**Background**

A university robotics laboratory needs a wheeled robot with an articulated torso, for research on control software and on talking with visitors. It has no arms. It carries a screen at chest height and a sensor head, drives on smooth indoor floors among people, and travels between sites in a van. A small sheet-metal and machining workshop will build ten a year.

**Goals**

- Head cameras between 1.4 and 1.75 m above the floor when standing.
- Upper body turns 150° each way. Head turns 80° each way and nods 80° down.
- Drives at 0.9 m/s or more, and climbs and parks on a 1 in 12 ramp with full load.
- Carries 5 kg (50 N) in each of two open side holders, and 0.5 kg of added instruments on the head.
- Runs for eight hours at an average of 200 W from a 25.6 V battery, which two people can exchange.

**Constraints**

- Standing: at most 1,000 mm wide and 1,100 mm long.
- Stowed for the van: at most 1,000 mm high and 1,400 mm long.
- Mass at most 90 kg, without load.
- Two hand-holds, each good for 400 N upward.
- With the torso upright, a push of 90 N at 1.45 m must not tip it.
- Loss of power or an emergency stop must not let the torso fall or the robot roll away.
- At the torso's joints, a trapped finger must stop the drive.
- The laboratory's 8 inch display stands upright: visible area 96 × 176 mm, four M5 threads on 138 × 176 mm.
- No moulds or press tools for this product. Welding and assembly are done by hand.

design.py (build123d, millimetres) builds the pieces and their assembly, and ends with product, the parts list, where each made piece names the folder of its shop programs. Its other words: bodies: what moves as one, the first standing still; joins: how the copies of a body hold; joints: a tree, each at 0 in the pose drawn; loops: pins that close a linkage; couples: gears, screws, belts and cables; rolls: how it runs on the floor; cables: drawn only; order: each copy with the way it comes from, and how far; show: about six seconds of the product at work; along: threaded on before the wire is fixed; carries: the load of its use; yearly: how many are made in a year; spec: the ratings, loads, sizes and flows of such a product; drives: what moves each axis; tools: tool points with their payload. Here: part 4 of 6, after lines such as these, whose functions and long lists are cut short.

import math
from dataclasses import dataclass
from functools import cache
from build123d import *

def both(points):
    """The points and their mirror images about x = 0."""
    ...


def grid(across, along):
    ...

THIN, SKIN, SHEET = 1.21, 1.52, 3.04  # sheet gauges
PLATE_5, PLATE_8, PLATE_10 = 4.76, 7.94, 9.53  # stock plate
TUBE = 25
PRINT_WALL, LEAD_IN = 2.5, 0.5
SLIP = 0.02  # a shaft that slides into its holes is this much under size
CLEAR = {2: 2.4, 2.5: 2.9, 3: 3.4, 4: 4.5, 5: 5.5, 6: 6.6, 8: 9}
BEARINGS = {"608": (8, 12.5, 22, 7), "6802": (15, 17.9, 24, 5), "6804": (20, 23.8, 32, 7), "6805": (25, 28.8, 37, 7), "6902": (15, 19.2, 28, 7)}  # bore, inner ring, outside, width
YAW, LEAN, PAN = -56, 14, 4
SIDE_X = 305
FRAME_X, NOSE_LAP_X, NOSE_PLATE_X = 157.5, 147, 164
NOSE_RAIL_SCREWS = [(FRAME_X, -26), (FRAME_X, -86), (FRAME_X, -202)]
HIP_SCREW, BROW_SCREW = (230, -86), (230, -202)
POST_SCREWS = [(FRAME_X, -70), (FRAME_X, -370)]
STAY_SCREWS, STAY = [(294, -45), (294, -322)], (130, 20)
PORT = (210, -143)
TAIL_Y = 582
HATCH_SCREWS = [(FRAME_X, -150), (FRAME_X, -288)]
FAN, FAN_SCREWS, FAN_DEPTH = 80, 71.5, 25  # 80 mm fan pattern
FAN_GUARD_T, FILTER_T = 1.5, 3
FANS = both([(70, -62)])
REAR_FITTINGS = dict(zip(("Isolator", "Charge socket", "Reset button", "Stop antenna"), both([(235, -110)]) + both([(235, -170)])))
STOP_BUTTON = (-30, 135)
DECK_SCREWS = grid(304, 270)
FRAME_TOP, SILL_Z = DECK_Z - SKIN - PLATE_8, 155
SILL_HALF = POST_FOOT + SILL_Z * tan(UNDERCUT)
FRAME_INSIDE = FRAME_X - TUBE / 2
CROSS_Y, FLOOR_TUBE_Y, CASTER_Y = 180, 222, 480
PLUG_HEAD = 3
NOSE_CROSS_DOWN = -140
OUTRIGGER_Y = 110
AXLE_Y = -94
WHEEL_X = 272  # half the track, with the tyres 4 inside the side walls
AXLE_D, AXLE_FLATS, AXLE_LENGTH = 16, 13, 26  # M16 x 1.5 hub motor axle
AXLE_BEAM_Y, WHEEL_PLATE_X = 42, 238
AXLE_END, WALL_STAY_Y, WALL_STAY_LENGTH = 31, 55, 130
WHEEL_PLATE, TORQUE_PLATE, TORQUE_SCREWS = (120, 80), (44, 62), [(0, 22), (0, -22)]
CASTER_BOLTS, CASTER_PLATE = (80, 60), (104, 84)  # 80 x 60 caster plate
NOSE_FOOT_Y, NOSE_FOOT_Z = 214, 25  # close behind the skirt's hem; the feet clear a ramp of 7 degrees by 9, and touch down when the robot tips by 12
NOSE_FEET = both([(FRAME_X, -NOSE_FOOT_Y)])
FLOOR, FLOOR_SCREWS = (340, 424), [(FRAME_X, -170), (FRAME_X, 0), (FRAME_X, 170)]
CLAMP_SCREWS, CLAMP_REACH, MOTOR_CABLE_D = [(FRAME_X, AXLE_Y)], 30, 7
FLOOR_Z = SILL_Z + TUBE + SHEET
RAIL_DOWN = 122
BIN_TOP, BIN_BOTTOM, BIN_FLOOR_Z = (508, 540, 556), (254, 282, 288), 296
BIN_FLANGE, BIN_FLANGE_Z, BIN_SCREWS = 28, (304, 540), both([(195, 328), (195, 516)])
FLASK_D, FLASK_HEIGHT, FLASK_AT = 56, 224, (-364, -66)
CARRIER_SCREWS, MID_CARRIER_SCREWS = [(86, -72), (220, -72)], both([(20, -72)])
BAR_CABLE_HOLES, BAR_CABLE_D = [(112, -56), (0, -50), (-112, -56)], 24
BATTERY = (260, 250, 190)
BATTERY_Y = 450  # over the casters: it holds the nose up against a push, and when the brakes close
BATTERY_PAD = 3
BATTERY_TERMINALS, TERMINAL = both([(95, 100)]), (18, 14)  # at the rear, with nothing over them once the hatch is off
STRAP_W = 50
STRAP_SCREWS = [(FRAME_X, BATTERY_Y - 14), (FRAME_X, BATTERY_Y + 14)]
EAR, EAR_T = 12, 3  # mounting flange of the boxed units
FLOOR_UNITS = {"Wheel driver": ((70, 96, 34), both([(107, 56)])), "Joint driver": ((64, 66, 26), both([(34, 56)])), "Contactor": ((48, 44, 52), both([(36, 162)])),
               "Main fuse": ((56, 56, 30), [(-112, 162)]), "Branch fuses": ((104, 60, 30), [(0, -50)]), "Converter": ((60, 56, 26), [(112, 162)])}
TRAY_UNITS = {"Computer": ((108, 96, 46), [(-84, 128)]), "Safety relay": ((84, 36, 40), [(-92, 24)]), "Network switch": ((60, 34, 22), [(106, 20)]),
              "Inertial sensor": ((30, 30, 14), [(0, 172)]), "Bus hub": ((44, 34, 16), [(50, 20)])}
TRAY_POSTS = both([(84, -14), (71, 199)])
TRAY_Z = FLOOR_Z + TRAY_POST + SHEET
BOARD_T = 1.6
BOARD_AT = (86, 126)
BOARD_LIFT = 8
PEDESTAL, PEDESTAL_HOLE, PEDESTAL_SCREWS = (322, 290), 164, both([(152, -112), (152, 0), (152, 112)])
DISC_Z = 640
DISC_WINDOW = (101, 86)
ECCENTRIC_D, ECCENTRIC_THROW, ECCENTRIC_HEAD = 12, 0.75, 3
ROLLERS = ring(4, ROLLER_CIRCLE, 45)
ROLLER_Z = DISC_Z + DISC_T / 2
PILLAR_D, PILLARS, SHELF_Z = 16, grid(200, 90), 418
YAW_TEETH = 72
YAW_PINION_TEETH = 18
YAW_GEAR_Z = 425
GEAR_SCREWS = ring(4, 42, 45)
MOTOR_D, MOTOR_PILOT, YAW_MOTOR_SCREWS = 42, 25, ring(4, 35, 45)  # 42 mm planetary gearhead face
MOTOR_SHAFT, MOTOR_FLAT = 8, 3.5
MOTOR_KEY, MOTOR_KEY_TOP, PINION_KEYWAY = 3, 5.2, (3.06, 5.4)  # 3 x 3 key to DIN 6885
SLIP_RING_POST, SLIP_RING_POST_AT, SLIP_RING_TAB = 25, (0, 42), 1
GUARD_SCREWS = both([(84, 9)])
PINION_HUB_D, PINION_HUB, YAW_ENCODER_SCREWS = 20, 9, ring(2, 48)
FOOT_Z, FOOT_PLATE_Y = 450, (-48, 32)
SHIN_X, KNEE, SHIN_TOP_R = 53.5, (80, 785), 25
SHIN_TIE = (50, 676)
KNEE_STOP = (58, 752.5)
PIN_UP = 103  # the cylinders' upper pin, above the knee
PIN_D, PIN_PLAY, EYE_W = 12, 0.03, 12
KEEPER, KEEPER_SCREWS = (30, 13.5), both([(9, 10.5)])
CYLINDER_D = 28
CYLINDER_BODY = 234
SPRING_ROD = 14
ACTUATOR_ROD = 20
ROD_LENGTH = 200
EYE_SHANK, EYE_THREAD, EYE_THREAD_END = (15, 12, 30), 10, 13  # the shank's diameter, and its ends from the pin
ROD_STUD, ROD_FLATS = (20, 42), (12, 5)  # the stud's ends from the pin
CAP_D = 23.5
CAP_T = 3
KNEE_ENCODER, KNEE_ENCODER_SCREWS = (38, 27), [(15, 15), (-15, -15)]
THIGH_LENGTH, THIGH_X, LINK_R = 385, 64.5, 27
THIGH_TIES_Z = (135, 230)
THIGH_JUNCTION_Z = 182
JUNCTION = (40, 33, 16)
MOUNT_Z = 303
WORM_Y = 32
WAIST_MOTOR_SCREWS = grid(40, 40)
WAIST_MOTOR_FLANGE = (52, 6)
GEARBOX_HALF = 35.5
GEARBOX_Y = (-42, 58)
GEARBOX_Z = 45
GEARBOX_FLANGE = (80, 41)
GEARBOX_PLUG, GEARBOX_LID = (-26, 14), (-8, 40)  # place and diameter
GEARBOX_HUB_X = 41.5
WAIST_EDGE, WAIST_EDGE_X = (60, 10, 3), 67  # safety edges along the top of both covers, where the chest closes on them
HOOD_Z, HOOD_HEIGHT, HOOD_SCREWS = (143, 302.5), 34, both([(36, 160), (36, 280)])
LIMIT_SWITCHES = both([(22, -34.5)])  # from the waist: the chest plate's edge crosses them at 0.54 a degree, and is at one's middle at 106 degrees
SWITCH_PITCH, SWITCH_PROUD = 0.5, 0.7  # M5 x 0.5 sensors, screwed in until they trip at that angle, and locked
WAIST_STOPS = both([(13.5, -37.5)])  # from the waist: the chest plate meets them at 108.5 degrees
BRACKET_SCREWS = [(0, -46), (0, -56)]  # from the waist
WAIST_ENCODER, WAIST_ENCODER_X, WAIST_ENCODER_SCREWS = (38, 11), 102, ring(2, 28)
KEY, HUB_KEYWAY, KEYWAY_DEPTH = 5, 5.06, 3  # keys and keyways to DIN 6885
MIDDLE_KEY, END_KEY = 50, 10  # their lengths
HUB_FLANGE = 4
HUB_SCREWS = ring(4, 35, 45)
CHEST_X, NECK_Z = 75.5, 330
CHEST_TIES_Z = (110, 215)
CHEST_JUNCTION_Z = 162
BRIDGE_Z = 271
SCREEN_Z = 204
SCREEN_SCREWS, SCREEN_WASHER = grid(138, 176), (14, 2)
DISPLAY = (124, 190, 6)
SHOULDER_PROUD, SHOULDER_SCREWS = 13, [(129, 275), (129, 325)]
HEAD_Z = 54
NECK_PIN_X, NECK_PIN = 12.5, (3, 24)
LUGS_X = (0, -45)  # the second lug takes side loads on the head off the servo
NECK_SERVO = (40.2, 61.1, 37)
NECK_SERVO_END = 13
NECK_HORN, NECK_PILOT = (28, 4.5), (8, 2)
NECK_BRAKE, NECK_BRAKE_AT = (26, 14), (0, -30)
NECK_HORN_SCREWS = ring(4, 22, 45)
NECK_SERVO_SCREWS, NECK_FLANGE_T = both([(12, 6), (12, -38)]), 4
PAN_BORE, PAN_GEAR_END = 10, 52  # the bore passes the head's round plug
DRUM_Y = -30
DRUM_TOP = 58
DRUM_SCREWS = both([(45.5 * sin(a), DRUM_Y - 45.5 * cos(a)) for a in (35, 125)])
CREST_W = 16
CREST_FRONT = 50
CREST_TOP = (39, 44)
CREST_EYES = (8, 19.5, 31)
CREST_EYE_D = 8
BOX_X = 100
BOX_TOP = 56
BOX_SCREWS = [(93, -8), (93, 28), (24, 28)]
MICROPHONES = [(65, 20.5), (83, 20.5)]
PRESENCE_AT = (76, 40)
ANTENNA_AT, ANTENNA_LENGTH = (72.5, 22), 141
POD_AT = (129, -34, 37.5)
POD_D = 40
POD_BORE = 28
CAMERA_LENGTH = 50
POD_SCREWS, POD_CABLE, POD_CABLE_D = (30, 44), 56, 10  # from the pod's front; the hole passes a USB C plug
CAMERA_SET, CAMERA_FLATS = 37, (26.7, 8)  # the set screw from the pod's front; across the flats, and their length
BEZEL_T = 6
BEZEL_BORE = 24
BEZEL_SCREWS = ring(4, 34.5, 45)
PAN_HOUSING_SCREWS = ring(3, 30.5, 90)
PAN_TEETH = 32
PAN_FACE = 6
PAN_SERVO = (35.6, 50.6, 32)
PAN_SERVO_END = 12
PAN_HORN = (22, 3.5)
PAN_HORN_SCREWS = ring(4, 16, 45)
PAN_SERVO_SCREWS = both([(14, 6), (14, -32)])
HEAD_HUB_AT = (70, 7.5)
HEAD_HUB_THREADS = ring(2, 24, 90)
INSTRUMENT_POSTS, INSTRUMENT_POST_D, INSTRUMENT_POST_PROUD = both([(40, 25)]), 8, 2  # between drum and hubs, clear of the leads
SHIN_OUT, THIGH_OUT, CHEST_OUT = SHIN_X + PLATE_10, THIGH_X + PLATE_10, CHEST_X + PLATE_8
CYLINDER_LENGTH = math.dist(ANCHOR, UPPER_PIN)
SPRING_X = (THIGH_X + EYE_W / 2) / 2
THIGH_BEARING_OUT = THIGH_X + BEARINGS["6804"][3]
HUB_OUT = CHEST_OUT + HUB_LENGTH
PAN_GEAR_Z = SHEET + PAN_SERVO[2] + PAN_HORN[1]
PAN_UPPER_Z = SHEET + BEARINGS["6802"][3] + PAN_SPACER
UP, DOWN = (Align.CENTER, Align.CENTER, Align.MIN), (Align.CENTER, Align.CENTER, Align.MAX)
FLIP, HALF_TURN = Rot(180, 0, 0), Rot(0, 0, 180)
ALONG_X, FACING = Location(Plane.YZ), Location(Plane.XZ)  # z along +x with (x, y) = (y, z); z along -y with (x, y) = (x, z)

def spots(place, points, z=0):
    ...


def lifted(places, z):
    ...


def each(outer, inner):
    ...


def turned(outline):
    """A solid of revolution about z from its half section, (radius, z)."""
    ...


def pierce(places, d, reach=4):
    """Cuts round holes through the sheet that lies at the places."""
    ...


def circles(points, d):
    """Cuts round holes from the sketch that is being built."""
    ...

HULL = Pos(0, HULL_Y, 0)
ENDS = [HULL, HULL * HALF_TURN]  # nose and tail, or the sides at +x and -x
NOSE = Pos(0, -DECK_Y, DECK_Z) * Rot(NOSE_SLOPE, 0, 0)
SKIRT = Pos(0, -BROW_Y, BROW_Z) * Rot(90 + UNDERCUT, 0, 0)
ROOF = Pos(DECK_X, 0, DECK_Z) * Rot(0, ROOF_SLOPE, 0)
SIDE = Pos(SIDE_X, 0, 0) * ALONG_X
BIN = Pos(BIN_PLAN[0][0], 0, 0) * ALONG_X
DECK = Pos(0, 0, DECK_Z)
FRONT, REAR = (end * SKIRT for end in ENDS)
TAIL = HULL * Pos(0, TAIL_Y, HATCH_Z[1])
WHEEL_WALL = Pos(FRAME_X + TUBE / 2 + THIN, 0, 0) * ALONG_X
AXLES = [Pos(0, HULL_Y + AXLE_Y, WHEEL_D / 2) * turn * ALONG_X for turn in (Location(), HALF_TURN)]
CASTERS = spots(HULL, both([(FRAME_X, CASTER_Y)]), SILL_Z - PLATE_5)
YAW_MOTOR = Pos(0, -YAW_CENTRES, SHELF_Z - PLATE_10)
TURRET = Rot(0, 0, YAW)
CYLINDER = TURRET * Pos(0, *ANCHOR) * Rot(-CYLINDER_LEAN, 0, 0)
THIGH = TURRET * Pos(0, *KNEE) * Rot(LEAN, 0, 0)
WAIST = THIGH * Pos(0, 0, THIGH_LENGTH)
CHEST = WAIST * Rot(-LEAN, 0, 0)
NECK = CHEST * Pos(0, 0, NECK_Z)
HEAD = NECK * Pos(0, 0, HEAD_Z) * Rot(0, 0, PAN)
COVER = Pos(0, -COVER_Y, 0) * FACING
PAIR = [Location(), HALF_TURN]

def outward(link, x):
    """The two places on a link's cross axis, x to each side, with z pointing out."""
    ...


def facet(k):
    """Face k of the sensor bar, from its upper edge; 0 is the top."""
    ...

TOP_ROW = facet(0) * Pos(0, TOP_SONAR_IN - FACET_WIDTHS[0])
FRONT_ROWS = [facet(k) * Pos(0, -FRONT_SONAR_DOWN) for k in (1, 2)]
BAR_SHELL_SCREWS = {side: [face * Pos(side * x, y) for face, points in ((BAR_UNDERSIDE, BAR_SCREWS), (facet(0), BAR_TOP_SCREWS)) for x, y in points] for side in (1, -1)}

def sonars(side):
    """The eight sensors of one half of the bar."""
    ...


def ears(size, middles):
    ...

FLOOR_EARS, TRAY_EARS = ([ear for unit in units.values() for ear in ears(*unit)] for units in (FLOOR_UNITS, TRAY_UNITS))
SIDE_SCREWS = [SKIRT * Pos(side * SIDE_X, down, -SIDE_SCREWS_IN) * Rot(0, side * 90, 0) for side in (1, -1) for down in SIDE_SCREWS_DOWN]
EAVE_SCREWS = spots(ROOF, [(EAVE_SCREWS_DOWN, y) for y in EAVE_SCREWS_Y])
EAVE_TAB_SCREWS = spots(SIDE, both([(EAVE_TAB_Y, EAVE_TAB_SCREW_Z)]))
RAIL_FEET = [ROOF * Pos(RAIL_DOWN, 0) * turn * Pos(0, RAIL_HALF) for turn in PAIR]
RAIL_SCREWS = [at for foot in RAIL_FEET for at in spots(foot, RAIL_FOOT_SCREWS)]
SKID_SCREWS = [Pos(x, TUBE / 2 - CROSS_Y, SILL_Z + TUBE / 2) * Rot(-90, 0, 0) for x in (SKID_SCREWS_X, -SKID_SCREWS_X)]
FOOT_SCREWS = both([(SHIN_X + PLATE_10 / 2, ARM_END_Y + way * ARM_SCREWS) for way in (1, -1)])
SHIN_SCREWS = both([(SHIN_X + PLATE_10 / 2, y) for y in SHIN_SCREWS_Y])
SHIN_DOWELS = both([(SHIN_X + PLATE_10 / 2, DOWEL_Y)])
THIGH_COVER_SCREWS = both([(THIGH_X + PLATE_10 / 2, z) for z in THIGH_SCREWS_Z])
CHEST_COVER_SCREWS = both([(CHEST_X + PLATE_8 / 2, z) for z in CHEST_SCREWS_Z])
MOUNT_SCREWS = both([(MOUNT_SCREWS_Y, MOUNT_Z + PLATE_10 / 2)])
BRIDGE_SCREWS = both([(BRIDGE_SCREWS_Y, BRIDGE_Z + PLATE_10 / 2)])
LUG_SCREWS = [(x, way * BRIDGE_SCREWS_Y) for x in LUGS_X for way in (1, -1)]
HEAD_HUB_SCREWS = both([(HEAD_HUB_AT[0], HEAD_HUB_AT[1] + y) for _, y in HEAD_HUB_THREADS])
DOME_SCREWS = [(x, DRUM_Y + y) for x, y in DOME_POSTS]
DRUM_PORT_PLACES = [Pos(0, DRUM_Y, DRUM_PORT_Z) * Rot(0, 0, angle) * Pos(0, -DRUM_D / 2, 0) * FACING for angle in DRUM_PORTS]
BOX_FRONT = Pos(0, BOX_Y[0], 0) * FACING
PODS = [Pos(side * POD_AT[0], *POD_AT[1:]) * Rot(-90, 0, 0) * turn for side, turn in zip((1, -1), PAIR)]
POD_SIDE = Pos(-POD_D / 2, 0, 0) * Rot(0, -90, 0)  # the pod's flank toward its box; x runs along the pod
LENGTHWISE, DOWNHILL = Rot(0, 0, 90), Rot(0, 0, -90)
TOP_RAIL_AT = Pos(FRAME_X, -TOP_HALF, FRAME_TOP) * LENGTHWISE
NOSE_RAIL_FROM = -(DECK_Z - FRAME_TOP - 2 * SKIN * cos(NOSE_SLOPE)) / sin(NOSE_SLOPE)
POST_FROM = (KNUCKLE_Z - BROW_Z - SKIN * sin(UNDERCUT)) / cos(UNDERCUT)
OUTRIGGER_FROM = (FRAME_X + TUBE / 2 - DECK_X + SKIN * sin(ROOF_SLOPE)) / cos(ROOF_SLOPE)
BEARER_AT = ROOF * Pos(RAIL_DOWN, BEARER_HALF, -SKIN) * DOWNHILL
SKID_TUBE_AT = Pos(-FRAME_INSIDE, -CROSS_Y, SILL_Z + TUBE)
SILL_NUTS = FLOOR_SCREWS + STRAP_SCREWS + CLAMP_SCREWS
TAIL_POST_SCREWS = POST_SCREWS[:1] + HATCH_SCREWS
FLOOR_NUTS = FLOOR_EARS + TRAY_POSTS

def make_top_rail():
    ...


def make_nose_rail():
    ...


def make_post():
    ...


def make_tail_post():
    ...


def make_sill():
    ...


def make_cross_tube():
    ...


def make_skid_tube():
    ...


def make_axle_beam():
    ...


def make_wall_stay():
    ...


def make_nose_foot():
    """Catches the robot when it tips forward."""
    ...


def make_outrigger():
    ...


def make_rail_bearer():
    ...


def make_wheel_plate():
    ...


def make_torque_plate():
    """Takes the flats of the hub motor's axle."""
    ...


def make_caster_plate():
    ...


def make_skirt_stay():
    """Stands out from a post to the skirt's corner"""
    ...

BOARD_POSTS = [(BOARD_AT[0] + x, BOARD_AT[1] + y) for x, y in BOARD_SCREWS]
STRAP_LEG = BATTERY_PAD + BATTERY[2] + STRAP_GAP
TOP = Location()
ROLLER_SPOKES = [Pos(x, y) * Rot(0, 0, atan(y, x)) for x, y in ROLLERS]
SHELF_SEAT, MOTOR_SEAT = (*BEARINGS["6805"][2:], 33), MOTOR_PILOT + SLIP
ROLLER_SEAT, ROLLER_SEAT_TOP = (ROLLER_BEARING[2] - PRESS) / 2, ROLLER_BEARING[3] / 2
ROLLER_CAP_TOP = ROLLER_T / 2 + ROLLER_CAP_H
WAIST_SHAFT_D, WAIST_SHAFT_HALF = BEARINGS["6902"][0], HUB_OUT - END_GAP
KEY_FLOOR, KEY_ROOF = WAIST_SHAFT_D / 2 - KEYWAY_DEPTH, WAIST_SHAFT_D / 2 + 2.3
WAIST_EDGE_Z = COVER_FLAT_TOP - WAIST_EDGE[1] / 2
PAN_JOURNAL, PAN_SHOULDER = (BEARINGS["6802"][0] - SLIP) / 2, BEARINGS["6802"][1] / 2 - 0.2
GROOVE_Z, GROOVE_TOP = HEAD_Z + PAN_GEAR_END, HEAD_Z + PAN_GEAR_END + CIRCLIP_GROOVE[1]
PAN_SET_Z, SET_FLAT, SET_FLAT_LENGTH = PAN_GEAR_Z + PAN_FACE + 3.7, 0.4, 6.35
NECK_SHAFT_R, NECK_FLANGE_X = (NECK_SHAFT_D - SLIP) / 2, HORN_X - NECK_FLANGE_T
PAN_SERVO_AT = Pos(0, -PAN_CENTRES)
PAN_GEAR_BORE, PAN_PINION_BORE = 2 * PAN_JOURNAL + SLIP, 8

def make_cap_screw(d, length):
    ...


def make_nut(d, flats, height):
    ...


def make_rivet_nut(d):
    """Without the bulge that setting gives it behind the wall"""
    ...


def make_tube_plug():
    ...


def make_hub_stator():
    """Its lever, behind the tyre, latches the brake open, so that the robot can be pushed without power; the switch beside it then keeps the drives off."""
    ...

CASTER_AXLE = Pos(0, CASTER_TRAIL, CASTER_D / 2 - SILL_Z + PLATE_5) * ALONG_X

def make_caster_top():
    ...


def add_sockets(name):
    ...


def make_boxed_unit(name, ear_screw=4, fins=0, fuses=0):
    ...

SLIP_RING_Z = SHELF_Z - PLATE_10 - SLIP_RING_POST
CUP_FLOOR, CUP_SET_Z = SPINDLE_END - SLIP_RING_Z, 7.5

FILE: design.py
def eye():
    with BuildPart() as part:
        with BuildSketch(Plane.YZ):
            Circle(11)
            Rectangle(12, 18, align=(Align.CENTER, Align.MIN))
            circles([(0, 0)], PIN_D + 0.02)
        extrude(amount=EYE_W / 2, both=True)
    return part.part


@cache
def make_cylinder_body(rod_d):
    r, bore = CYLINDER_D / 2, rod_d / 2 + 0.04
    with BuildPart() as body:
        add(eye())
        add(turned([(0, 16), (r - 3, 16), (r, 19), (r, CYLINDER_BODY - 1.5), (r - 1.5, CYLINDER_BODY), (bore, CYLINDER_BODY), (bore, 75), (0, 75)]))
    return body.part


def make_actuator_body():
    """Its gearbox and motor lie under the disc"""
    with BuildPart() as body:
        add(make_cylinder_body(ACTUATOR_ROD))
        with BuildSketch(Plane.XY.offset(16)):
            with Locations((0, -17)):
                RectangleRounded(38, 70, 12)
        extrude(amount=38)
        with Locations((0, -33, 54)):
            Cylinder(18, 66, align=UP)
        add_sockets("Actuator body")
    return body.part


def make_actuator_rod():
    with BuildPart() as piston:
        add(FLIP * eye())
        add(turned([(0, -ROD_LENGTH), (ACTUATOR_ROD / 2, -ROD_LENGTH), (ACTUATOR_ROD / 2, -20), (5.9, -16), (0, -16)]))
    return piston.part


@cache
def make_spring_rod():
    (tip, root), r, stud = ROD_STUD, SPRING_ROD / 2, EYE_THREAD / 2
    with BuildPart() as piston:
        add(turned([(0, -ROD_LENGTH), (r, -ROD_LENGTH), (r, -root), (stud, -root), (stud, -tip - 1), (stud - 1, -tip), (0, -tip)]))
        with Locations(*spots(TOP, both([(ROD_FLATS[0] / 2 + 1, 0)]), -root)):
            Box(2, SPRING_ROD, ROD_FLATS[1], align=DOWN, mode=Mode.SUBTRACT)
    return piston.part


@cache
def make_spring_eye():
    d, top, end = EYE_SHANK
    with BuildPart() as part:
        add(FLIP * eye())
        with Locations((0, 0, -end)):
            Cylinder(d / 2, end - top, align=UP)
            Cylinder(EYE_THREAD / 2, end - EYE_THREAD_END, align=UP, mode=Mode.SUBTRACT)
    return part.part


def make_knee_encoder():
    side, height = KNEE_ENCODER
    with BuildPart() as encoder:
        with BuildSketch():
            RectangleRounded(side, side, 3)
            circles(KNEE_ENCODER_SCREWS, CLEAR[3])
        extrude(amount=height)
        Cylinder(CAP_D / 2 + 1, 5.5, align=UP, mode=Mode.SUBTRACT)
    return encoder.part


def make_waist_encoder():
    d, height = WAIST_ENCODER
    with BuildPart() as encoder:
        add(turned([(0, 0), (d / 2, 0), (d / 2, height - 3), (d / 2 - 3, height), (0, height)]))
        with Locations(*WAIST_ENCODER_SCREWS):
            Cylinder(1.5, 6.5, align=UP, mode=Mode.SUBTRACT)
    return encoder.part


@cache
def make_limit_switch():
    return turned([(0, -26), (2, -26), (2, -22), (2.5, -22), (2.5, 0), (0, 0)])


GEARBOX_FOOT, WORM_D, SEAL_D = MOUNT_Z + PLATE_10 - THIGH_LENGTH, 14, 47

def make_gearbox_case():
    """A die-cast worm gearbox: its ribbed foot face looks forward."""
    front, back = GEARBOX_Y
    with BuildPart() as case:
        with BuildSketch(Plane.YZ):
            with Locations(((front + back) / 2, 0)):
                RectangleRounded(back - front, 2 * GEARBOX_Z, 5)
        extrude(amount=GEARBOX_HALF, both=True)
        with Locations(ALONG_X):
            Cylinder(GEARBOX_FLANGE[0] / 2, 2 * GEARBOX_FLANGE[1])
        fillet(case.edges().filter_by(GeomType.CIRCLE).filter_by(lambda edge: abs(edge.center().X) > GEARBOX_HALF + 1), 4.5)
        with Locations((0, 14, GEARBOX_FOOT)):
            Box(67, 86, 9, align=UP)
            Box(58, 78, -GEARBOX_FOOT - GEARBOX_Z + 1, align=UP)
        with BuildSketch(Plane.XZ.offset(-front)):
            with Locations(*both([(10, 12), (10, -22)])):
                RectangleRounded(16, 30, 3)
            for side in (1, -1):
                with Locations((side * 10, 12)):
                    Rectangle(2.5, 40, rotation=-side * 22, mode=Mode.SUBTRACT)
            with Locations(*grid(56, 66)):
                Circle(3.3)
        extrude(amount=-4, mode=Mode.SUBTRACT)
        with Locations(Pos(0, front + 4, GEARBOX_PLUG[0]) * FACING):
            add(turned([(0, 0), (GEARBOX_PLUG[1] / 2, 0), (GEARBOX_PLUG[1] / 2, 5), (3, 5), (3, 2), (0, 2)]))
        with Locations((0, 8, GEARBOX_Z)):
            with GridLocations(24, 0, 2, 1):
                Box(19, 78, 3, align=DOWN, mode=Mode.SUBTRACT)
        with Locations((0, GEARBOX_LID[0], GEARBOX_Z - 3)):
            r = GEARBOX_LID[1] / 2
            add(turned([(0, 0), (r + 3, 0), (r + 3, 4), (r, 4), (r, 1.5), (0, 1.5)]))
        pierce([ALONG_X], SEAL_D + 0.1, 50)
        with Locations((0, WORM_Y, GEARBOX_FOOT)):
            Cylinder(WORM_D / 2 + 0.05, 100, align=UP, mode=Mode.SUBTRACT)
            with Locations(*WAIST_MOTOR_SCREWS):
                Cylinder(2, 9, align=UP, mode=Mode.SUBTRACT)
    return case.part


def make_gearbox_output():
    with BuildPart() as output:
        Cylinder(SEAL_D / 2, 2 * GEARBOX_FLANGE[1] - 1)
        Cylinder(12.5, 2 * GEARBOX_HUB_X)
        Cylinder(WAIST_SHAFT_D / 2, 100, mode=Mode.SUBTRACT)
        Box(KEY_ROOF, HUB_KEYWAY, 100, align=(Align.MIN, Align.CENTER, Align.CENTER), mode=Mode.SUBTRACT)
    return output.part


def make_gearbox_worm():
    with BuildPart() as worm:
        Cylinder(WORM_D / 2, 99.95, align=UP)
        with BuildSketch():
            Circle(MOTOR_SHAFT / 2)
            with Locations((MOTOR_FLAT + 0.02, 0)):
                Rectangle(2, 10, align=(Align.MIN, Align.CENTER), mode=Mode.SUBTRACT)
        extrude(amount=23, mode=Mode.SUBTRACT)
    return worm.part


def make_display():
    with BuildPart() as display:
        with BuildSketch():
            RectangleRounded(*DISPLAY[:2], 3)
            with Locations(*SCREEN_SCREWS):
                RectangleRounded(11, 12, 3)
            with Locations(*grid(DISPLAY[0], 176)):
                Rectangle(10, 12)
            circles(SCREEN_SCREWS, 5)
        extrude(amount=-DISPLAY[2])
    return display.part


def servo_case(size, end, horn, screws):
    with BuildPart() as case:
        with BuildSketch():
            with Locations((0, end)):
                RectangleRounded(*size[:2], 4, align=(Align.CENTER, Align.MAX))
        extrude(amount=size[2])
        with Locations((0, 0, size[2])):
            Cylinder(min(horn[0] / 2, end - 1) + 0.04, 6, align=DOWN, mode=Mode.SUBTRACT)
        with Locations(*screws):
            Cylinder(1.25, 6, align=UP, mode=Mode.SUBTRACT)
    return case.part


def servo_horn(size, end, horn, screws, thread):
    with BuildPart() as output:
        with Locations((0, 0, size[2] + horn[1])):
            Cylinder(horn[0] / 2, horn[1] - 0.1, align=DOWN)
            Cylinder(min(horn[0] / 2, end - 1), horn[1] + 5.95, align=DOWN)
            with Locations(*screws):
                Cylinder(thread / 2, 5, align=DOWN, mode=Mode.SUBTRACT)
    return output.part


def make_neck_servo():
    """The cap on its motor is the power-off brake."""
    with BuildPart() as servo:
        add(servo_case(NECK_SERVO, NECK_SERVO_END, NECK_HORN, NECK_SERVO_SCREWS))
        with Locations((*NECK_BRAKE_AT, NECK_SERVO[2])):
            Cylinder(NECK_BRAKE[0] / 2, NECK_BRAKE[1], align=UP)
        add_sockets("Neck servo")
    return servo.part


def make_neck_horn():
    with BuildPart() as horn:
        add(servo_horn(NECK_SERVO, NECK_SERVO_END, NECK_HORN, NECK_HORN_SCREWS, 2.5))
        with Locations((0, 0, NECK_SERVO[2] + NECK_HORN[1])):
            Cylinder(NECK_PILOT[0] / 2, NECK_PILOT[1] + 0.5, align=DOWN, mode=Mode.SUBTRACT)
    return horn.part


def make_pan_servo():
    with BuildPart() as servo:
        add(servo_case(PAN_SERVO, PAN_SERVO_END, PAN_HORN, PAN_SERVO_SCREWS))
        add_sockets("Pan servo")
    return servo.part


def make_pan_horn():
    with BuildPart() as horn:
        add(servo_horn(PAN_SERVO, PAN_SERVO_END, PAN_HORN, PAN_HORN_SCREWS, 2))
        with Locations((0, 0, PAN_SERVO[2] + PAN_HORN[1])):
            Cylinder(PAN_PINION_BORE / 2 - SLIP, 3, align=UP)
    return horn.part


def make_head_hub():
    with BuildPart() as hub:
        add(make_boxed_unit("Head hub", ear_screw=0))
        with Locations(*HEAD_HUB_THREADS):
            Cylinder(1.5, 7, align=UP, mode=Mode.SUBTRACT)
    return hub.part


@cache
def make_capsule(sizes, crown=0):
    """A round sensor under its face."""
    d, depth = sizes
    return turned([(0, -depth), (d / 2, -depth), (d / 2, 0), (d / 3, 0.7 * crown), (0, crown)])


def make_range_finder():
    with BuildPart() as finder:
        with Locations((0, 2 - CREST_FRONT, 2)):
            Box(CREST_W - 4.4, 14, CREST_TOP[0] - 4.5, align=(Align.CENTER, Align.MIN, Align.MIN))
        with Locations(*(Pos(0, 2 - CREST_FRONT, z) * FACING for z in CREST_EYES)):
            Cylinder(CREST_EYE_D / 2, 1.8, align=UP)
    return finder.part


@cache
def make_camera():
    """Its flats are square to its picture: the pod's set screw levels and clamps it on one of them."""
    r = POD_BORE / 2 - 0.05
    with BuildPart() as camera:
        add(turned([(0, -3.5), (7, -2.5), (9, -1), (10, -4), (BEZEL_BORE / 2 - 0.2, -4), (BEZEL_BORE / 2 - 0.2, 0), (r, 0), (r, CAMERA_LENGTH), (0, CAMERA_LENGTH)]))
        with Locations(*spots(TOP, both([(CAMERA_FLATS[0] / 2 + 1, 0)]), CAMERA_SET)):
            Box(2, POD_BORE, CAMERA_FLATS[1], mode=Mode.SUBTRACT)
    return camera.part


@cache
def make_antenna():
    return turned([(0, -8), (3, -8), (3, 0), (4.6, 0), (4.6, 22), (4, 24), (4.4, 26), (4.4, 62), (2.6, ANTENNA_LENGTH - 2), (1.5, ANTENNA_LENGTH), (0, ANTENNA_LENGTH)])


# ================================================================ where every copy lies, link by link
def behind(places, depth):
    """Places that far down the same axes, looking the other way: for nuts, and screws from the back."""
    return [at * Pos(0, 0, -depth) * FLIP for at in places]


def across(places, points, z=0):
    return [spot for at in places for spot in spots(at, points, z)]


def meshed(turn, teeth, pinion_teeth):
    """How a pinion at -y of a wheel, which stands at that turn, lies to mesh with it."""
    return Rot(0, 0, 90 + 180 / pinion_teeth - (turn + 90) * teeth / pinion_teeth)


NOSES, SKIRTS, ROOFS, SIDES = (each(ENDS, [place]) for place in (NOSE, SKIRT, ROOF, SIDE))
RAILS_X = both([(FRAME_X, 0)])
OVER = Pos(0, 0, -SKIN) * Rot(0, 180, 0)  # a flat skin, turned over for the other side
PORTS = spots(NOSES[0], both([PORT]))
WHEELS = lifted(AXLES, WHEEL_X)
ON_FLOOR, ON_TRAY = HULL * Pos(0, 0, FLOOR_Z), HULL * Pos(0, 0, TRAY_Z)
ON_SILLS = HULL * Pos(0, 0, SILL_Z + TUBE)
BATTERY_BASE = ON_SILLS * Pos(0, BATTERY_Y, SKIN)
FAN_PLACES = spots(REAR, FANS)
ROLLER_PLACES = spots(TOP, ROLLERS, ROLLER_Z)
UNDER_SHELF = Pos(0, 0, SHELF_Z - PLATE_10)
YAW_SHAFT = YAW_MOTOR * meshed(YAW, YAW_TEETH, YAW_PINION_TEETH)
YAW_PINION = YAW_SHAFT * Pos(0, 0, YAW_GEAR_Z - SHELF_Z + PLATE_10)
SHIN_FACES = [TURRET * Pos(x, 0, 0) * ALONG_X for x in (SHIN_OUT, -SHIN_X)]
KNEE_AXIS = TURRET * Pos(0, *KNEE)
CYLINDERS = [CYLINDER * Pos(x, 0, 0) for x in (SPRING_X, -SPRING_X)]
UPPER_EYE = CYLINDER * Pos(0, 0, CYLINDER_LENGTH)
UPPER_AXIS = THIGH * Pos(0, 0, PIN_UP)
LOWER_KEEPER, UPPER_KEEPER = outward(CYLINDER, SHIN_OUT + SHEET)[0], outward(UPPER_AXIS, THIGH_OUT + SHEET)[0]
THIGH_FACES, CHEST_FACES = outward(THIGH, THIGH_OUT), outward(CHEST, CHEST_OUT)
THIGH_COVERS, CHEST_COVERS = (each([link], [turn * COVER for turn in PAIR]) for link in (THIGH, CHEST))
WAIST_MOTOR = THIGH * Pos(0, WORM_Y, MOUNT_Z)
WAIST_END = outward(WAIST, THIGH_OUT)
HUBS = [at * turn for at, turn in zip(CHEST_FACES, PAIR)]
THIGH_JUNCTION, CHEST_JUNCTION = outward(THIGH, -THIGH_X)[1] * Pos(0, THIGH_JUNCTION_Z), outward(CHEST, -CHEST_X)[1] * Pos(0, CHEST_JUNCTION_Z)
SCREEN = CHEST_COVERS[0] * Pos(0, SCREEN_Z)
LUGS = [NECK * Pos(x, 0, 0) * ALONG_X for x in LUGS_X]
NECK_SERVO_AT = outward(NECK, -CHEST_X)[1]
ON_HEAD_PLATE = HEAD * Pos(0, 0, SHEET)
PAN_SHAFT = ON_HEAD_PLATE * PAN_SERVO_AT * meshed(-PAN, PAN_TEETH, PAN_TEETH)
PAN_BEARINGS = [NECK * Pos(0, 0, HEAD_Z + z) for z in (SHEET, PAN_UPPER_Z)]
DOME = HEAD * Pos(0, DRUM_Y, DRUM_TOP)
HEAD_PODS = each([HEAD], PODS)


def sleeves(axis, outer):
    """With their mouths to the rear."""
    return [at * turn for at, turn in zip(outward(axis, SPRING_X * outer + EYE_W / 2 + 0.12), PAIR)]


BASE_PLACES = {
    "Sill": each(spots(HULL, RAILS_X, SILL_Z), [Pos(0, -SILL_HALF) * LENGTHWISE * FLIP]),
    "Post": each(spots(FRONT, RAILS_X), [Pos(0, POST_FROM, -SKIN) * DOWNHILL]),
    "Tail post": each(spots(REAR, RAILS_X), [Pos(0, POST_FROM, -SKIN) * DOWNHILL]),
    "Nose rail": each(across(NOSES, RAILS_X), [Pos(0, NOSE_RAIL_FROM, -2 * SKIN) * DOWNHILL]),
    "Top rail": each(ENDS, [TOP_RAIL_AT]),
    "Skid tube": [HULL * SKID_TUBE_AT],
    "Cross tube": [ON_SILLS * Pos(-FRAME_INSIDE, CASTER_Y), *each(NOSES, [Pos(-FRAME_INSIDE, NOSE_CROSS_DOWN, -2 * SKIN)]), ON_SILLS * Pos(-FRAME_INSIDE, FLOOR_TUBE_Y)],
    "Axle beam": spots(HULL, [(PLATE_5 - WHEEL_PLATE_X, AXLE_Y + way * AXLE_BEAM_Y) for way in (1, -1)], SILL_Z),
    "Wall stay": each([ON_SILLS * Pos(0, WALL_STAY_Y)], [turn * Pos(FRAME_X + TUBE / 2, 0) for turn in PAIR]),
    "Nose foot": each(spots(HULL, NOSE_FEET, SILL_Z), [Rot(0, 90, 0) * Pos(0, 0, TUBE / 2)]),
    "Outrigger": across(ROOFS, [(OUTRIGGER_FROM, way * OUTRIGGER_Y) for way in (1, -1)], -SKIN),
    "Rail bearer": each(ENDS, [BEARER_AT]),
    "Skirt stay": each(SKIRTS, [Pos(0, v, -SKIN) * turn * Pos(FRAME_X + TUBE / 2, 0) for _, v in STAY_SCREWS for turn in PAIR]),
    "Sill plug": [HULL * Pos(x, TAIL_Y - PLUG_HEAD, SILL_Z + TUBE / 2) * HALF_TURN * FACING for x, _ in RAILS_X],
    "Stay plug": outward(ON_SILLS * Pos(0, WALL_STAY_Y, -TUBE / 2), FRAME_X + TUBE / 2 + WALL_STAY_LENGTH),
    "Foot plug": behind(spots(HULL, NOSE_FEET, NOSE_FOOT_Z + PLUG_HEAD), 0),
    "Sill nut": spots(HULL, both(SILL_NUTS), SILL_Z + TUBE),
    "Top rail nut": spots(HULL, PEDESTAL_SCREWS, FRAME_TOP),
    "Post nut": spots(FRONT, both(POST_SCREWS), -SKIN),
    "Tail post nut": spots(REAR, both(TAIL_POST_SCREWS), -SKIN),
    "Nose rail nut": across(NOSES, both(NOSE_RAIL_SCREWS), -2 * SKIN),
    "Bearer nut": lifted(each(ENDS, RAIL_SCREWS), -SKIN),
    "Wheel plate": lifted(AXLES, WHEEL_PLATE_X),
    "Caster plate": lifted(CASTERS, PLATE_5),
    "Torque plate": lifted(AXLES, WHEEL_PLATE_X - PLATE_5),
    "Torque screw": behind(across(AXLES, TORQUE_SCREWS, WHEEL_PLATE_X), 2 * PLATE_5),
    "Axle nut": behind(lifted(AXLES, WHEEL_PLATE_X), 2 * PLATE_5),
    "Hub stator": [at * turn for at, turn in zip(WHEELS, PAIR)],
    "Caster top": CASTERS,
    "Caster bolt": behind(across(CASTERS, grid(*CASTER_BOLTS)), 3),
    "Caster nut": across(CASTERS, grid(*CASTER_BOLTS), PLATE_5),
    "Skid": [HULL * Pos(0, TUBE / 2 - CROSS_Y, SILL_Z + TUBE / 2) * FACING],
    "Skid screw": lifted(each([HULL], SKID_SCREWS), PLATE_8),
    "Skid nut": each([HULL], SKID_SCREWS),
    "Floor": [ON_FLOOR],
    "Floor nut": behind(spots(ON_FLOOR, FLOOR_NUTS), SHEET),
    "Wheel wall": each(ENDS, [WHEEL_WALL]),
    "Floor screw": spots(ON_FLOOR, both(FLOOR_SCREWS), THIN),
    "Cable clamp": [at * turn for at, turn in zip(spots(ON_FLOOR, both(CLAMP_SCREWS), THIN), PAIR[::-1])],
    "Clamp screw": spots(ON_FLOOR, both(CLAMP_SCREWS), THIN + EAR_T),
    "Battery tray": [BATTERY_BASE],
    "Battery pad": lifted([BATTERY_BASE], BATTERY_PAD),
    "Battery": lifted([BATTERY_BASE], BATTERY_PAD),
    "Terminal cover": spots(BATTERY_BASE, BATTERY_TERMINALS, BATTERY_PAD + BATTERY[2]),
    "Battery strap": lifted([BATTERY_BASE], STRAP_LEG + SKIN),
    "Strap pad": spots(BATTERY_BASE, both([((BATTERY[0] - STRAP_W) / 2, 0)]), STRAP_LEG),
    "Strap screw": spots(ON_SILLS, both(STRAP_SCREWS), 2 * SKIN),
    **{name: spots(ON_FLOOR, middles) for name, (_, middles) in FLOOR_UNITS.items()},
    "Floor unit screw": spots(ON_FLOOR, FLOOR_EARS, EAR_T),
    "Tray post": spots(ON_FLOOR, TRAY_POSTS),
    "Electronics tray": [ON_TRAY],
    "Tray screw": spots(ON_TRAY, TRAY_POSTS),
    **{name: spots(ON_TRAY, middles) for name, (_, middles) in TRAY_UNITS.items()},
    "Tray unit screw": spots(ON_TRAY, TRAY_EARS, EAR_T),
    "Tray nut": behind(spots(ON_TRAY, TRAY_EARS), SHEET),
    "Board post": spots(ON_TRAY, BOARD_POSTS),
    "Control board": spots(ON_TRAY, [BOARD_AT], BOARD_LIFT),
    "Board screw": spots(ON_TRAY, BOARD_POSTS, BOARD_LIFT + BOARD_T),
    "Pedestal": lifted([DECK], -SKIN),
    "Pedestal screw": spots(HULL * DECK, PEDESTAL_SCREWS, -SKIN),
    "Pillar": spots(TOP, PILLARS, SHELF_Z),
    "Pillar screw": spots(DECK, PILLARS, -SKIN),
    "Shelf": [Pos(0, 0, SHELF_Z)],
    "Shelf screw": behind(spots(UNDER_SHELF, PILLARS), 0),
    "Spindle bearing outer": [Pos(0, 0, SHELF_Z - SHELF_SEAT[1])],
    "Yaw motor": [YAW_MOTOR],
    "Yaw motor screw": spots(YAW_MOTOR, YAW_MOTOR_SCREWS, PLATE_10),
    "Yaw encoder": [UNDER_SHELF],
    "Yaw encoder screw": behind(spots(UNDER_SHELF, YAW_ENCODER_SCREWS), 12),
    "Slip ring": [Pos(0, 0, SLIP_RING_Z)],
    "Slip ring post": behind(spots(UNDER_SHELF, [SLIP_RING_POST_AT]), 0),
    "Slip ring screw": behind(spots(TOP, [SLIP_RING_POST_AT], SLIP_RING_Z), SLIP_RING_TAB),
    "Front gear guard": [Pos(0, 0, SHELF_Z) * HALF_TURN],
    "Rear gear guard": [Pos(0, 0, SHELF_Z)],
    "Guard screw": across(PAIR, GUARD_SCREWS, SHELF_Z + EAR_T),
    "Roller bearing inner": lifted(ROLLER_PLACES, -ROLLER_SEAT_TOP),
    "Roller spacer": spots(DECK, ROLLERS, -SKIN),
    "Roller cap": ROLLER_PLACES,
    "Roller bush": lifted(ROLLER_SPOKES, FRAME_TOP),
    "Roller bolt": behind(spots(TOP, ROLLERS, FRAME_TOP), ECCENTRIC_HEAD),
    "Roller nut": lifted(ROLLER_PLACES, ROLLER_CAP_TOP),
    "Roof": [HULL * DECK],
    "Roof nut": behind(across(NOSES, both([HIP_SCREW])) + each(ENDS, EAVE_TAB_SCREWS), 2 * SKIN),
    "Stop button": spots(DECK, [STOP_BUTTON]),
    **{name: spots(REAR, [middle]) for name, middle in REAR_FITTINGS.items()},
    "Panel nut": behind(spots(DECK, [STOP_BUTTON]) + spots(REAR, REAR_FITTINGS.values()), SKIN),
    "Deck screw": spots(HULL * DECK, DECK_SCREWS),
    "Handrail": each(ROOFS, [Pos(RAIL_DOWN, 0)]),
    "Rail foot": each(ENDS, [RAIL_FEET[0] * Pos(0, 0, SHEET), RAIL_FEET[1] * Rot(0, 180, 0)]),
    "Rail screw": lifted(each(ENDS, RAIL_SCREWS), SHEET),
    "Front skirt": [FRONT],
    "Rear skirt": [REAR],
    "Skirt nut": [at for end in ENDS for at in behind(each([end], SIDE_SCREWS + spots(NOSE, both([BROW_SCREW]))), 2 * SKIN)],
    "Skirt screw": spots(FRONT, both(POST_SCREWS)) + spots(REAR, both(POST_SCREWS[:1])),
    "Stay screw": across(SKIRTS, both(STAY_SCREWS)),
    "Hatch": [TAIL],
    "Hatch end": [TAIL * HALF_TURN * FACING],
    "Hatch screw": spots(REAR, both(HATCH_SCREWS), SKIN),
    "Fan": lifted(FAN_PLACES, -SKIN),
    "Fan filter": FAN_PLACES,
    "Fan screw": across(FAN_PLACES, grid(FAN_SCREWS, FAN_SCREWS), FILTER_T),
    "Fan guard": lifted(FAN_PLACES, -SKIN - FAN_DEPTH),
    "Fan nut": behind(across(FAN_PLACES, grid(FAN_SCREWS, FAN_SCREWS)), SKIN + FAN_DEPTH + FAN_GUARD_T),
    "Grommet": spots(FRONT, BAR_CABLE_HOLES, -SKIN),
    "Side wall": SIDES,
    "Eave nut": behind(each(ENDS, EAVE_SCREWS), 2 * SKIN),
    "Side screw": each(ENDS, SIDE_SCREWS + EAVE_SCREWS + EAVE_TAB_SCREWS),
    "Bin wall": each(ENDS, [BIN]),
    "Bin floor": each(ENDS, [Pos(SIDE_X, 0, BIN_FLOOR_Z)]),
    "Bin nut": across(SIDES, BIN_SCREWS, SKIN),
    "Bin screw": behind(across(SIDES, BIN_SCREWS), SKIN),
    "Flask": [Pos(*FLASK_AT, BIN_FLOOR_Z)],
    "Nose plate": lifted(NOSES, -SKIN),
    "Nose corner": [NOSES[0], NOSES[0] * OVER],
    "Tail corner": [NOSES[1], NOSES[1] * OVER],
    "Nose screw": across(NOSES, both(NOSE_RAIL_SCREWS)),
    "Corner screw": across(NOSES, both([HIP_SCREW, BROW_SCREW])),
    "Port ring": PORTS,
    "Port nut": behind(PORTS, SKIN),
    "Speaker": PORTS,
    "Bar shell": [FRONT * facet(1)],
    "Bar carrier left": [FRONT],
    "Bar carrier right": [FRONT],
    "Bar carrier middle": [FRONT],
    "Sonar": each([FRONT], [*sonars(1), *sonars(-1), TOP_ROW]),
    "Bar camera": [FRONT * FRONT_ROWS[1]],
    "Bar screw": each([FRONT], BAR_SHELL_SCREWS[1] + BAR_SHELL_SCREWS[-1]),
    "Carrier screw": behind(spots(FRONT, both(CARRIER_SCREWS) + MID_CARRIER_SCREWS), SKIN),
}
TURRET_PLACES = {
    "Disc": [TURRET * Pos(0, 0, DISC_Z)],
    "Shin": SHIN_FACES,
    "Shin screw": behind(spots(TURRET, SHIN_SCREWS, DISC_Z), 0),
    "Shin dowel": spots(TURRET, SHIN_DOWELS, DISC_Z),
    "Shin tie": [TURRET * Pos(-SHIN_X, *SHIN_TIE) * ALONG_X],
    "Shin tie screw": outward(TURRET * Pos(0, *SHIN_TIE), SHIN_OUT),
    "Knee stop": outward(TURRET * Pos(0, *KNEE_STOP), SHIN_OUT),
    "Foot plate": [TURRET * Pos(0, 0, FOOT_Z)],
    "Foot screw": behind(spots(TURRET, FOOT_SCREWS, FOOT_Z), PLATE_10),
    "Yaw gear": [TURRET * Pos(0, 0, YAW_GEAR_Z)],
    "Gear screw": behind(spots(TURRET, GEAR_SCREWS, YAW_GEAR_Z), 0),
    "Spindle bearing inner": BASE_PLACES["Spindle bearing outer"],
    "Yaw encoder ring": [UNDER_SHELF],
    "Slip ring rotor": [TURRET * Pos(0, 0, SLIP_RING_Z)],
    "Rotor set screw": [TURRET * Pos((BEARINGS["6805"][0] - SLIP) / 2 + 5, 0, SLIP_RING_Z + CUP_SET_Z) * ALONG_X],
    "Safety edge": [TURRET * turn * Pos(0, DISC_WINDOW[1] / 2, DISC_Z) for turn in PAIR],
    "Lower pin": [CYLINDER * ALONG_X],
    "Lower keeper": [LOWER_KEEPER],
    "Lower keeper screw": spots(LOWER_KEEPER, KEEPER_SCREWS),
    "Lower sleeve": sleeves(CYLINDER, outer=False),
    "Short sleeve": sleeves(CYLINDER, outer=True),
    "Knee shaft": [KNEE_AXIS * ALONG_X],
    "Knee shim": outward(KNEE_AXIS, SHIN_OUT),
    "Knee bearing inner": outward(KNEE_AXIS, THIGH_X),
    "Knee cap": outward(KNEE_AXIS, THIGH_BEARING_OUT),
    "Knee magnet": outward(KNEE_AXIS, THIGH_BEARING_OUT + CAP_T)[:1],
    "Knee screw": outward(KNEE_AXIS, THIGH_BEARING_OUT + CAP_T)[1:],
}
THIGH_PLACES = {
    "Thigh plate": outward(THIGH, -THIGH_X)[::-1],
    "Knee bearing outer": outward(THIGH, THIGH_X),
    "Waist bearing outer": outward(WAIST, THIGH_X),
    "Thigh tie": [THIGH * Pos(-THIGH_X, 0, z) * ALONG_X for z in THIGH_TIES_Z],
    "Thigh screw": across(THIGH_FACES, [(0, z) for z in THIGH_TIES_Z] + MOUNT_SCREWS),
    "Upper pin": [UPPER_AXIS * ALONG_X],
    "Upper keeper": [UPPER_KEEPER],
    "Upper keeper screw": spots(UPPER_KEEPER, KEEPER_SCREWS),
    "Upper sleeve": sleeves(UPPER_AXIS, outer=False) + sleeves(UPPER_AXIS, outer=True),
    "Knee encoder": THIGH_FACES[:1],
    "Knee encoder screw": spots(THIGH_FACES[0], KNEE_ENCODER_SCREWS, KNEE_ENCODER[1]),
    "Thigh junction": [THIGH_JUNCTION],
    "Thigh junction screw": spots(THIGH_JUNCTION, ears(JUNCTION, [(0, 0)]), EAR_T),
    "Gearbox mount": [THIGH * Pos(0, 0, MOUNT_Z + PLATE_10)],
    "Gearbox case": [WAIST],
    "Waist motor": [WAIST_MOTOR],
    "Waist motor screw": behind(spots(WAIST_MOTOR, WAIST_MOTOR_SCREWS), WAIST_MOTOR_FLANGE[1]),
    "Limit switch": spots(WAIST_END[0], LIMIT_SWITCHES, SWITCH_PROUD),
    "Switch nut": behind(spots(WAIST_END[0], LIMIT_SWITCHES), PLATE_10),
    "Waist stop": spots(WAIST_END[1], WAIST_STOPS),
    "Encoder bracket": WAIST_END[:1],
    "Bracket screw": spots(WAIST_END[0], BRACKET_SCREWS, 4),
    "Waist encoder": outward(WAIST, WAIST_ENCODER_X)[:1],
    "Waist encoder screw": behind(spots(outward(WAIST, WAIST_ENCODER_X)[0], WAIST_ENCODER_SCREWS), 3),
    "Thigh front cover": THIGH_COVERS[:1],
    "Thigh rear cover": THIGH_COVERS[1:],
    "Thigh cover screw": across(THIGH_COVERS, THIGH_COVER_SCREWS),
    "Waist edge": across(THIGH_COVERS, both([(WAIST_EDGE_X, WAIST_EDGE_Z)])),
    "Motor hood": THIGH_COVERS[1:],
    "Hood screw": behind(spots(THIGH_COVERS[1], HOOD_SCREWS), SKIN),
}
CHEST_PLACES = {
    "Waist shaft": [CHEST * ALONG_X],
    "Gearbox output": [CHEST * ALONG_X],
    "Middle key": [CHEST * ALONG_X],
    "End key": [CHEST * Pos(way * (CHEST_OUT + END_KEY / 2 + 0.1), 0, 0) * ALONG_X for way in (1, -1)],
    "Waist sleeve": outward(CHEST, GEARBOX_HUB_X),
    "Waist bearing inner": outward(CHEST, THIGH_X),
    "Waist spacer": outward(CHEST, THIGH_BEARING_OUT),
    "Chest plate": CHEST_FACES,
    "Waist hub": HUBS,
    "Hub screw": across(HUBS, HUB_SCREWS, HUB_FLANGE),
    "Waist cap": outward(CHEST, HUB_OUT),
    "Waist magnet": outward(CHEST, HUB_OUT + CAP_T)[:1],
    "Waist screw": outward(CHEST, HUB_OUT + CAP_T)[1:],
    "Chest tie": [CHEST * Pos(-CHEST_X, 0, z) * ALONG_X for z in CHEST_TIES_Z],
    "Chest screw": across(CHEST_FACES, [(0, z) for z in CHEST_TIES_Z] + BRIDGE_SCREWS),
    "Chest junction": [CHEST_JUNCTION],
    "Chest junction screw": spots(CHEST_JUNCTION, ears(JUNCTION, [(0, 0)]), EAR_T),
    "Neck bridge": [CHEST * Pos(0, 0, BRIDGE_Z + PLATE_10)],
    "Neck lug": lifted(LUGS, PLATE_10 / 2),
    "Lug screw": behind(spots(CHEST, LUG_SCREWS, BRIDGE_Z), 0),
    "Neck bearing outer": LUGS,
    "Neck servo": [NECK_SERVO_AT],
    "Neck servo screw": behind(spots(NECK_SERVO_AT, NECK_SERVO_SCREWS), PLATE_8),
    "Chest front cover": CHEST_COVERS[:1],
    "Chest rear cover": CHEST_COVERS[1:],
    "Chest cover screw": across(CHEST_COVERS, CHEST_COVER_SCREWS),
    "Screen frame": lifted([SCREEN], SHEET),
    "Display": lifted([SCREEN], -SKIN),
    "Screen washer": spots(SCREEN, SCREEN_SCREWS, SHEET),
    "Screen screw": spots(SCREEN, SCREEN_SCREWS, SHEET + SCREEN_WASHER[1]),
    "Shoulder A": CHEST_COVERS,
    "Shoulder B": CHEST_COVERS,
    "Shoulder screw": behind(across(CHEST_COVERS, both(SHOULDER_SCREWS)), SKIN),
}

NECK_PLACES = {
    "Neck": [NECK],
    "Neck shaft": [NECK * ALONG_X],
    "Neck pin": [NECK * Pos(NECK_PIN_X, NECK_PIN[1] / 2, 0) * FACING],
    "Neck bearing inner": LUGS,
    "Neck horn": [NECK_SERVO_AT],
    "Neck horn screw": behind(spots(NECK * ALONG_X, NECK_HORN_SCREWS, NECK_FLANGE_X), 0),
    "Pan bearing inner": PAN_BEARINGS,
    "Pan sleeve": lifted(PAN_BEARINGS[:1], BEARINGS["6802"][3]),
    "Pan gear": [NECK * Pos(0, 0, HEAD_Z + PAN_GEAR_Z)],
    "Pan set screw": [NECK * Pos(0, PAN_JOURNAL - SET_FLAT + 5, HEAD_Z + PAN_SET_Z) * Rot(-90, 0, 0)],
    "Pan stop": [NECK * Pos(0, -PAN_BORE / 2, HEAD_Z + PAN_SET_Z) * FACING],
    "Pan circlip": [NECK * Pos(0, 0, GROOVE_Z)],
}
HEAD_PLACES = {
    "Head plate": [ON_HEAD_PLATE],
    "Pan housing": [ON_HEAD_PLATE],
    "Pan housing screw": behind(spots(HEAD, PAN_HOUSING_SCREWS), 0),
    "Pan bearing outer": PAN_BEARINGS,
    "Pan spacer": lifted([ON_HEAD_PLATE], BEARINGS["6802"][3]),
    "Pan servo": [ON_HEAD_PLATE * PAN_SERVO_AT],
    "Pan servo screw": behind(spots(HEAD * PAN_SERVO_AT, PAN_SERVO_SCREWS), 0),
    "Head hub": spots(ON_HEAD_PLATE, both([HEAD_HUB_AT])),
    "Head hub screw": behind(spots(HEAD, HEAD_HUB_SCREWS), 0),
    "Instrument post": spots(ON_HEAD_PLATE, INSTRUMENT_POSTS),
    "Instrument post screw": behind(spots(HEAD, INSTRUMENT_POSTS), 0),
    "Drum": [HEAD],
    "Transducer": lifted(each([HEAD], DRUM_PORT_PLACES), -0.6),
    "Dome": [DOME],
    "Range finder": [DOME],
    "Head box left": [HEAD],
    "Head box right": [HEAD],
    "Head screw": behind(spots(HEAD, DRUM_SCREWS + both(BOX_SCREWS)), 0),
    "Dome screw": behind(spots(HEAD, DOME_SCREWS), 0),
    "Microphone": spots(HEAD * BOX_FRONT, both(MICROPHONES), -0.3),
    "Presence sensor": spots(HEAD * BOX_FRONT, both([PRESENCE_AT]), -0.3),
    "Antenna": spots(HEAD, both([ANTENNA_AT]), BOX_TOP),
    "Antenna nut": behind(spots(HEAD, both([ANTENNA_AT]), BOX_TOP), PRINT_WALL),
    "Pod": HEAD_PODS,
    "Pod screw": across(each(HEAD_PODS, [POD_SIDE]), [(z, 0) for z in POD_SCREWS], POD_AT[0] - POD_D / 2 - BOX_X + PRINT_WALL),
    "Camera": [at * turn for at, turn in zip(HEAD_PODS, PAIR)],
    "Camera set screw": across(each(HEAD_PODS, [POD_SIDE]), [(CAMERA_SET, 0)], (CAMERA_FLATS[0] - POD_D) / 2 + 5),
    "Bezel": behind(HEAD_PODS, 0),
    "Bezel screw": across(behind(HEAD_PODS, 0), BEZEL_SCREWS, BEZEL_T),
}
TURNING_PLACES = {
    "Hub rotor": WHEELS,
    "Tyre": WHEELS,
    "Caster fork": CASTERS,
    "Caster wheel": each(CASTERS, [CASTER_AXLE]),
    "Roller": ROLLER_PLACES,
    "Roller bearing outer": lifted(ROLLER_PLACES, -ROLLER_SEAT_TOP),
    "Yaw motor shaft": [YAW_SHAFT],
    "Yaw pinion": [YAW_PINION],
    "Yaw set screw": [YAW_PINION * Pos(MOTOR_KEY_TOP + 5, 0, -PINION_HUB / 2) * ALONG_X],
    "Actuator body": [CYLINDER],
    "Actuator rod": [UPPER_EYE],
    "Gas spring body": CYLINDERS,
    "Gas spring rod": lifted(CYLINDERS, CYLINDER_LENGTH),
    "Spring eye": lifted(CYLINDERS, CYLINDER_LENGTH),
    "Eye nut": behind(lifted(CYLINDERS, CYLINDER_LENGTH), EYE_SHANK[2]),
    "Waist motor shaft": [WAIST_MOTOR],
    "Gearbox worm": lifted([WAIST_MOTOR], PLATE_10),
    "Pan horn": [PAN_SHAFT],
    "Pan pinion": lifted([PAN_SHAFT], PAN_GEAR_Z - SHEET),
    "Pan horn screw": spots(PAN_SHAFT, PAN_HORN_SCREWS, PAN_GEAR_Z - SHEET + PAN_FACE),
}
AT = BASE_PLACES | TURRET_PLACES | THIGH_PLACES | CHEST_PLACES | NECK_PLACES | HEAD_PLACES | TURNING_PLACES


def copies(name, piece):
    return [at * piece for at in AT[name]]


if __name__ == "__main__":
    assembly = Compound(children=[
        *copies("Sill", make_sill()),  # Sill
        *copies("Post", make_post()),  # Post
        *copies("Tail post", make_tail_post()),  # Tail post
        *copies("Nose rail", make_nose_rail()),  # Nose rail
        *copies("Top rail", make_top_rail()),  # Top rail
        *copies("Skid tube", make_skid_tube()),  # Skid tube
        *copies("Cross tube", make_cross_tube()),  # Cross tube
        *copies("Axle beam", make_axle_beam()),  # Axle beam
        *copies("Wall stay", make_wall_stay()),  # Wall stay
        *copies("Nose foot", make_nose_foot()),  # Nose foot
        *copies("Outrigger", make_outrigger()),  # Outrigger
        *copies("Rail bearer", make_rail_bearer()),  # Rail bearer
        *copies("Skirt stay", make_skirt_stay()),  # Skirt stay
        *copies("Sill plug", make_tube_plug()),  # Sill plug
        *copies("Stay plug", make_tube_plug()),  # Stay plug
        *copies("Foot plug", make_tube_plug()),  # Foot plug
        *copies("Sill nut", make_rivet_nut(5)),  # Sill nut
        *copies("Top rail nut", make_rivet_nut(5)),  # Top rail nut
        *copies("Post nut", make_rivet_nut(4)),  # Post nut
        *copies("Tail post nut", make_rivet_nut(4)),  # Tail post nut
        *copies("Nose rail nut", make_rivet_nut(4)),  # Nose rail nut
        *copies("Bearer nut", make_rivet_nut(4)),  # Bearer nut
        *copies("Wheel plate", make_wheel_plate()),  # Wheel plate
        *copies("Caster plate", make_caster_plate()),  # Caster plate
        *copies("Torque plate", make_torque_plate()),  # Torque plate
        *copies("Torque screw", make_cap_screw(5, 10)),  # Torque screw
        *copies("Axle nut", make_nut(AXLE_D, 24, 14.8)),  # Axle nut
        *copies("Hub stator", make_hub_stator()),  # Hub stator
        *copies("Caster top", make_caster_top()),  # Caster top
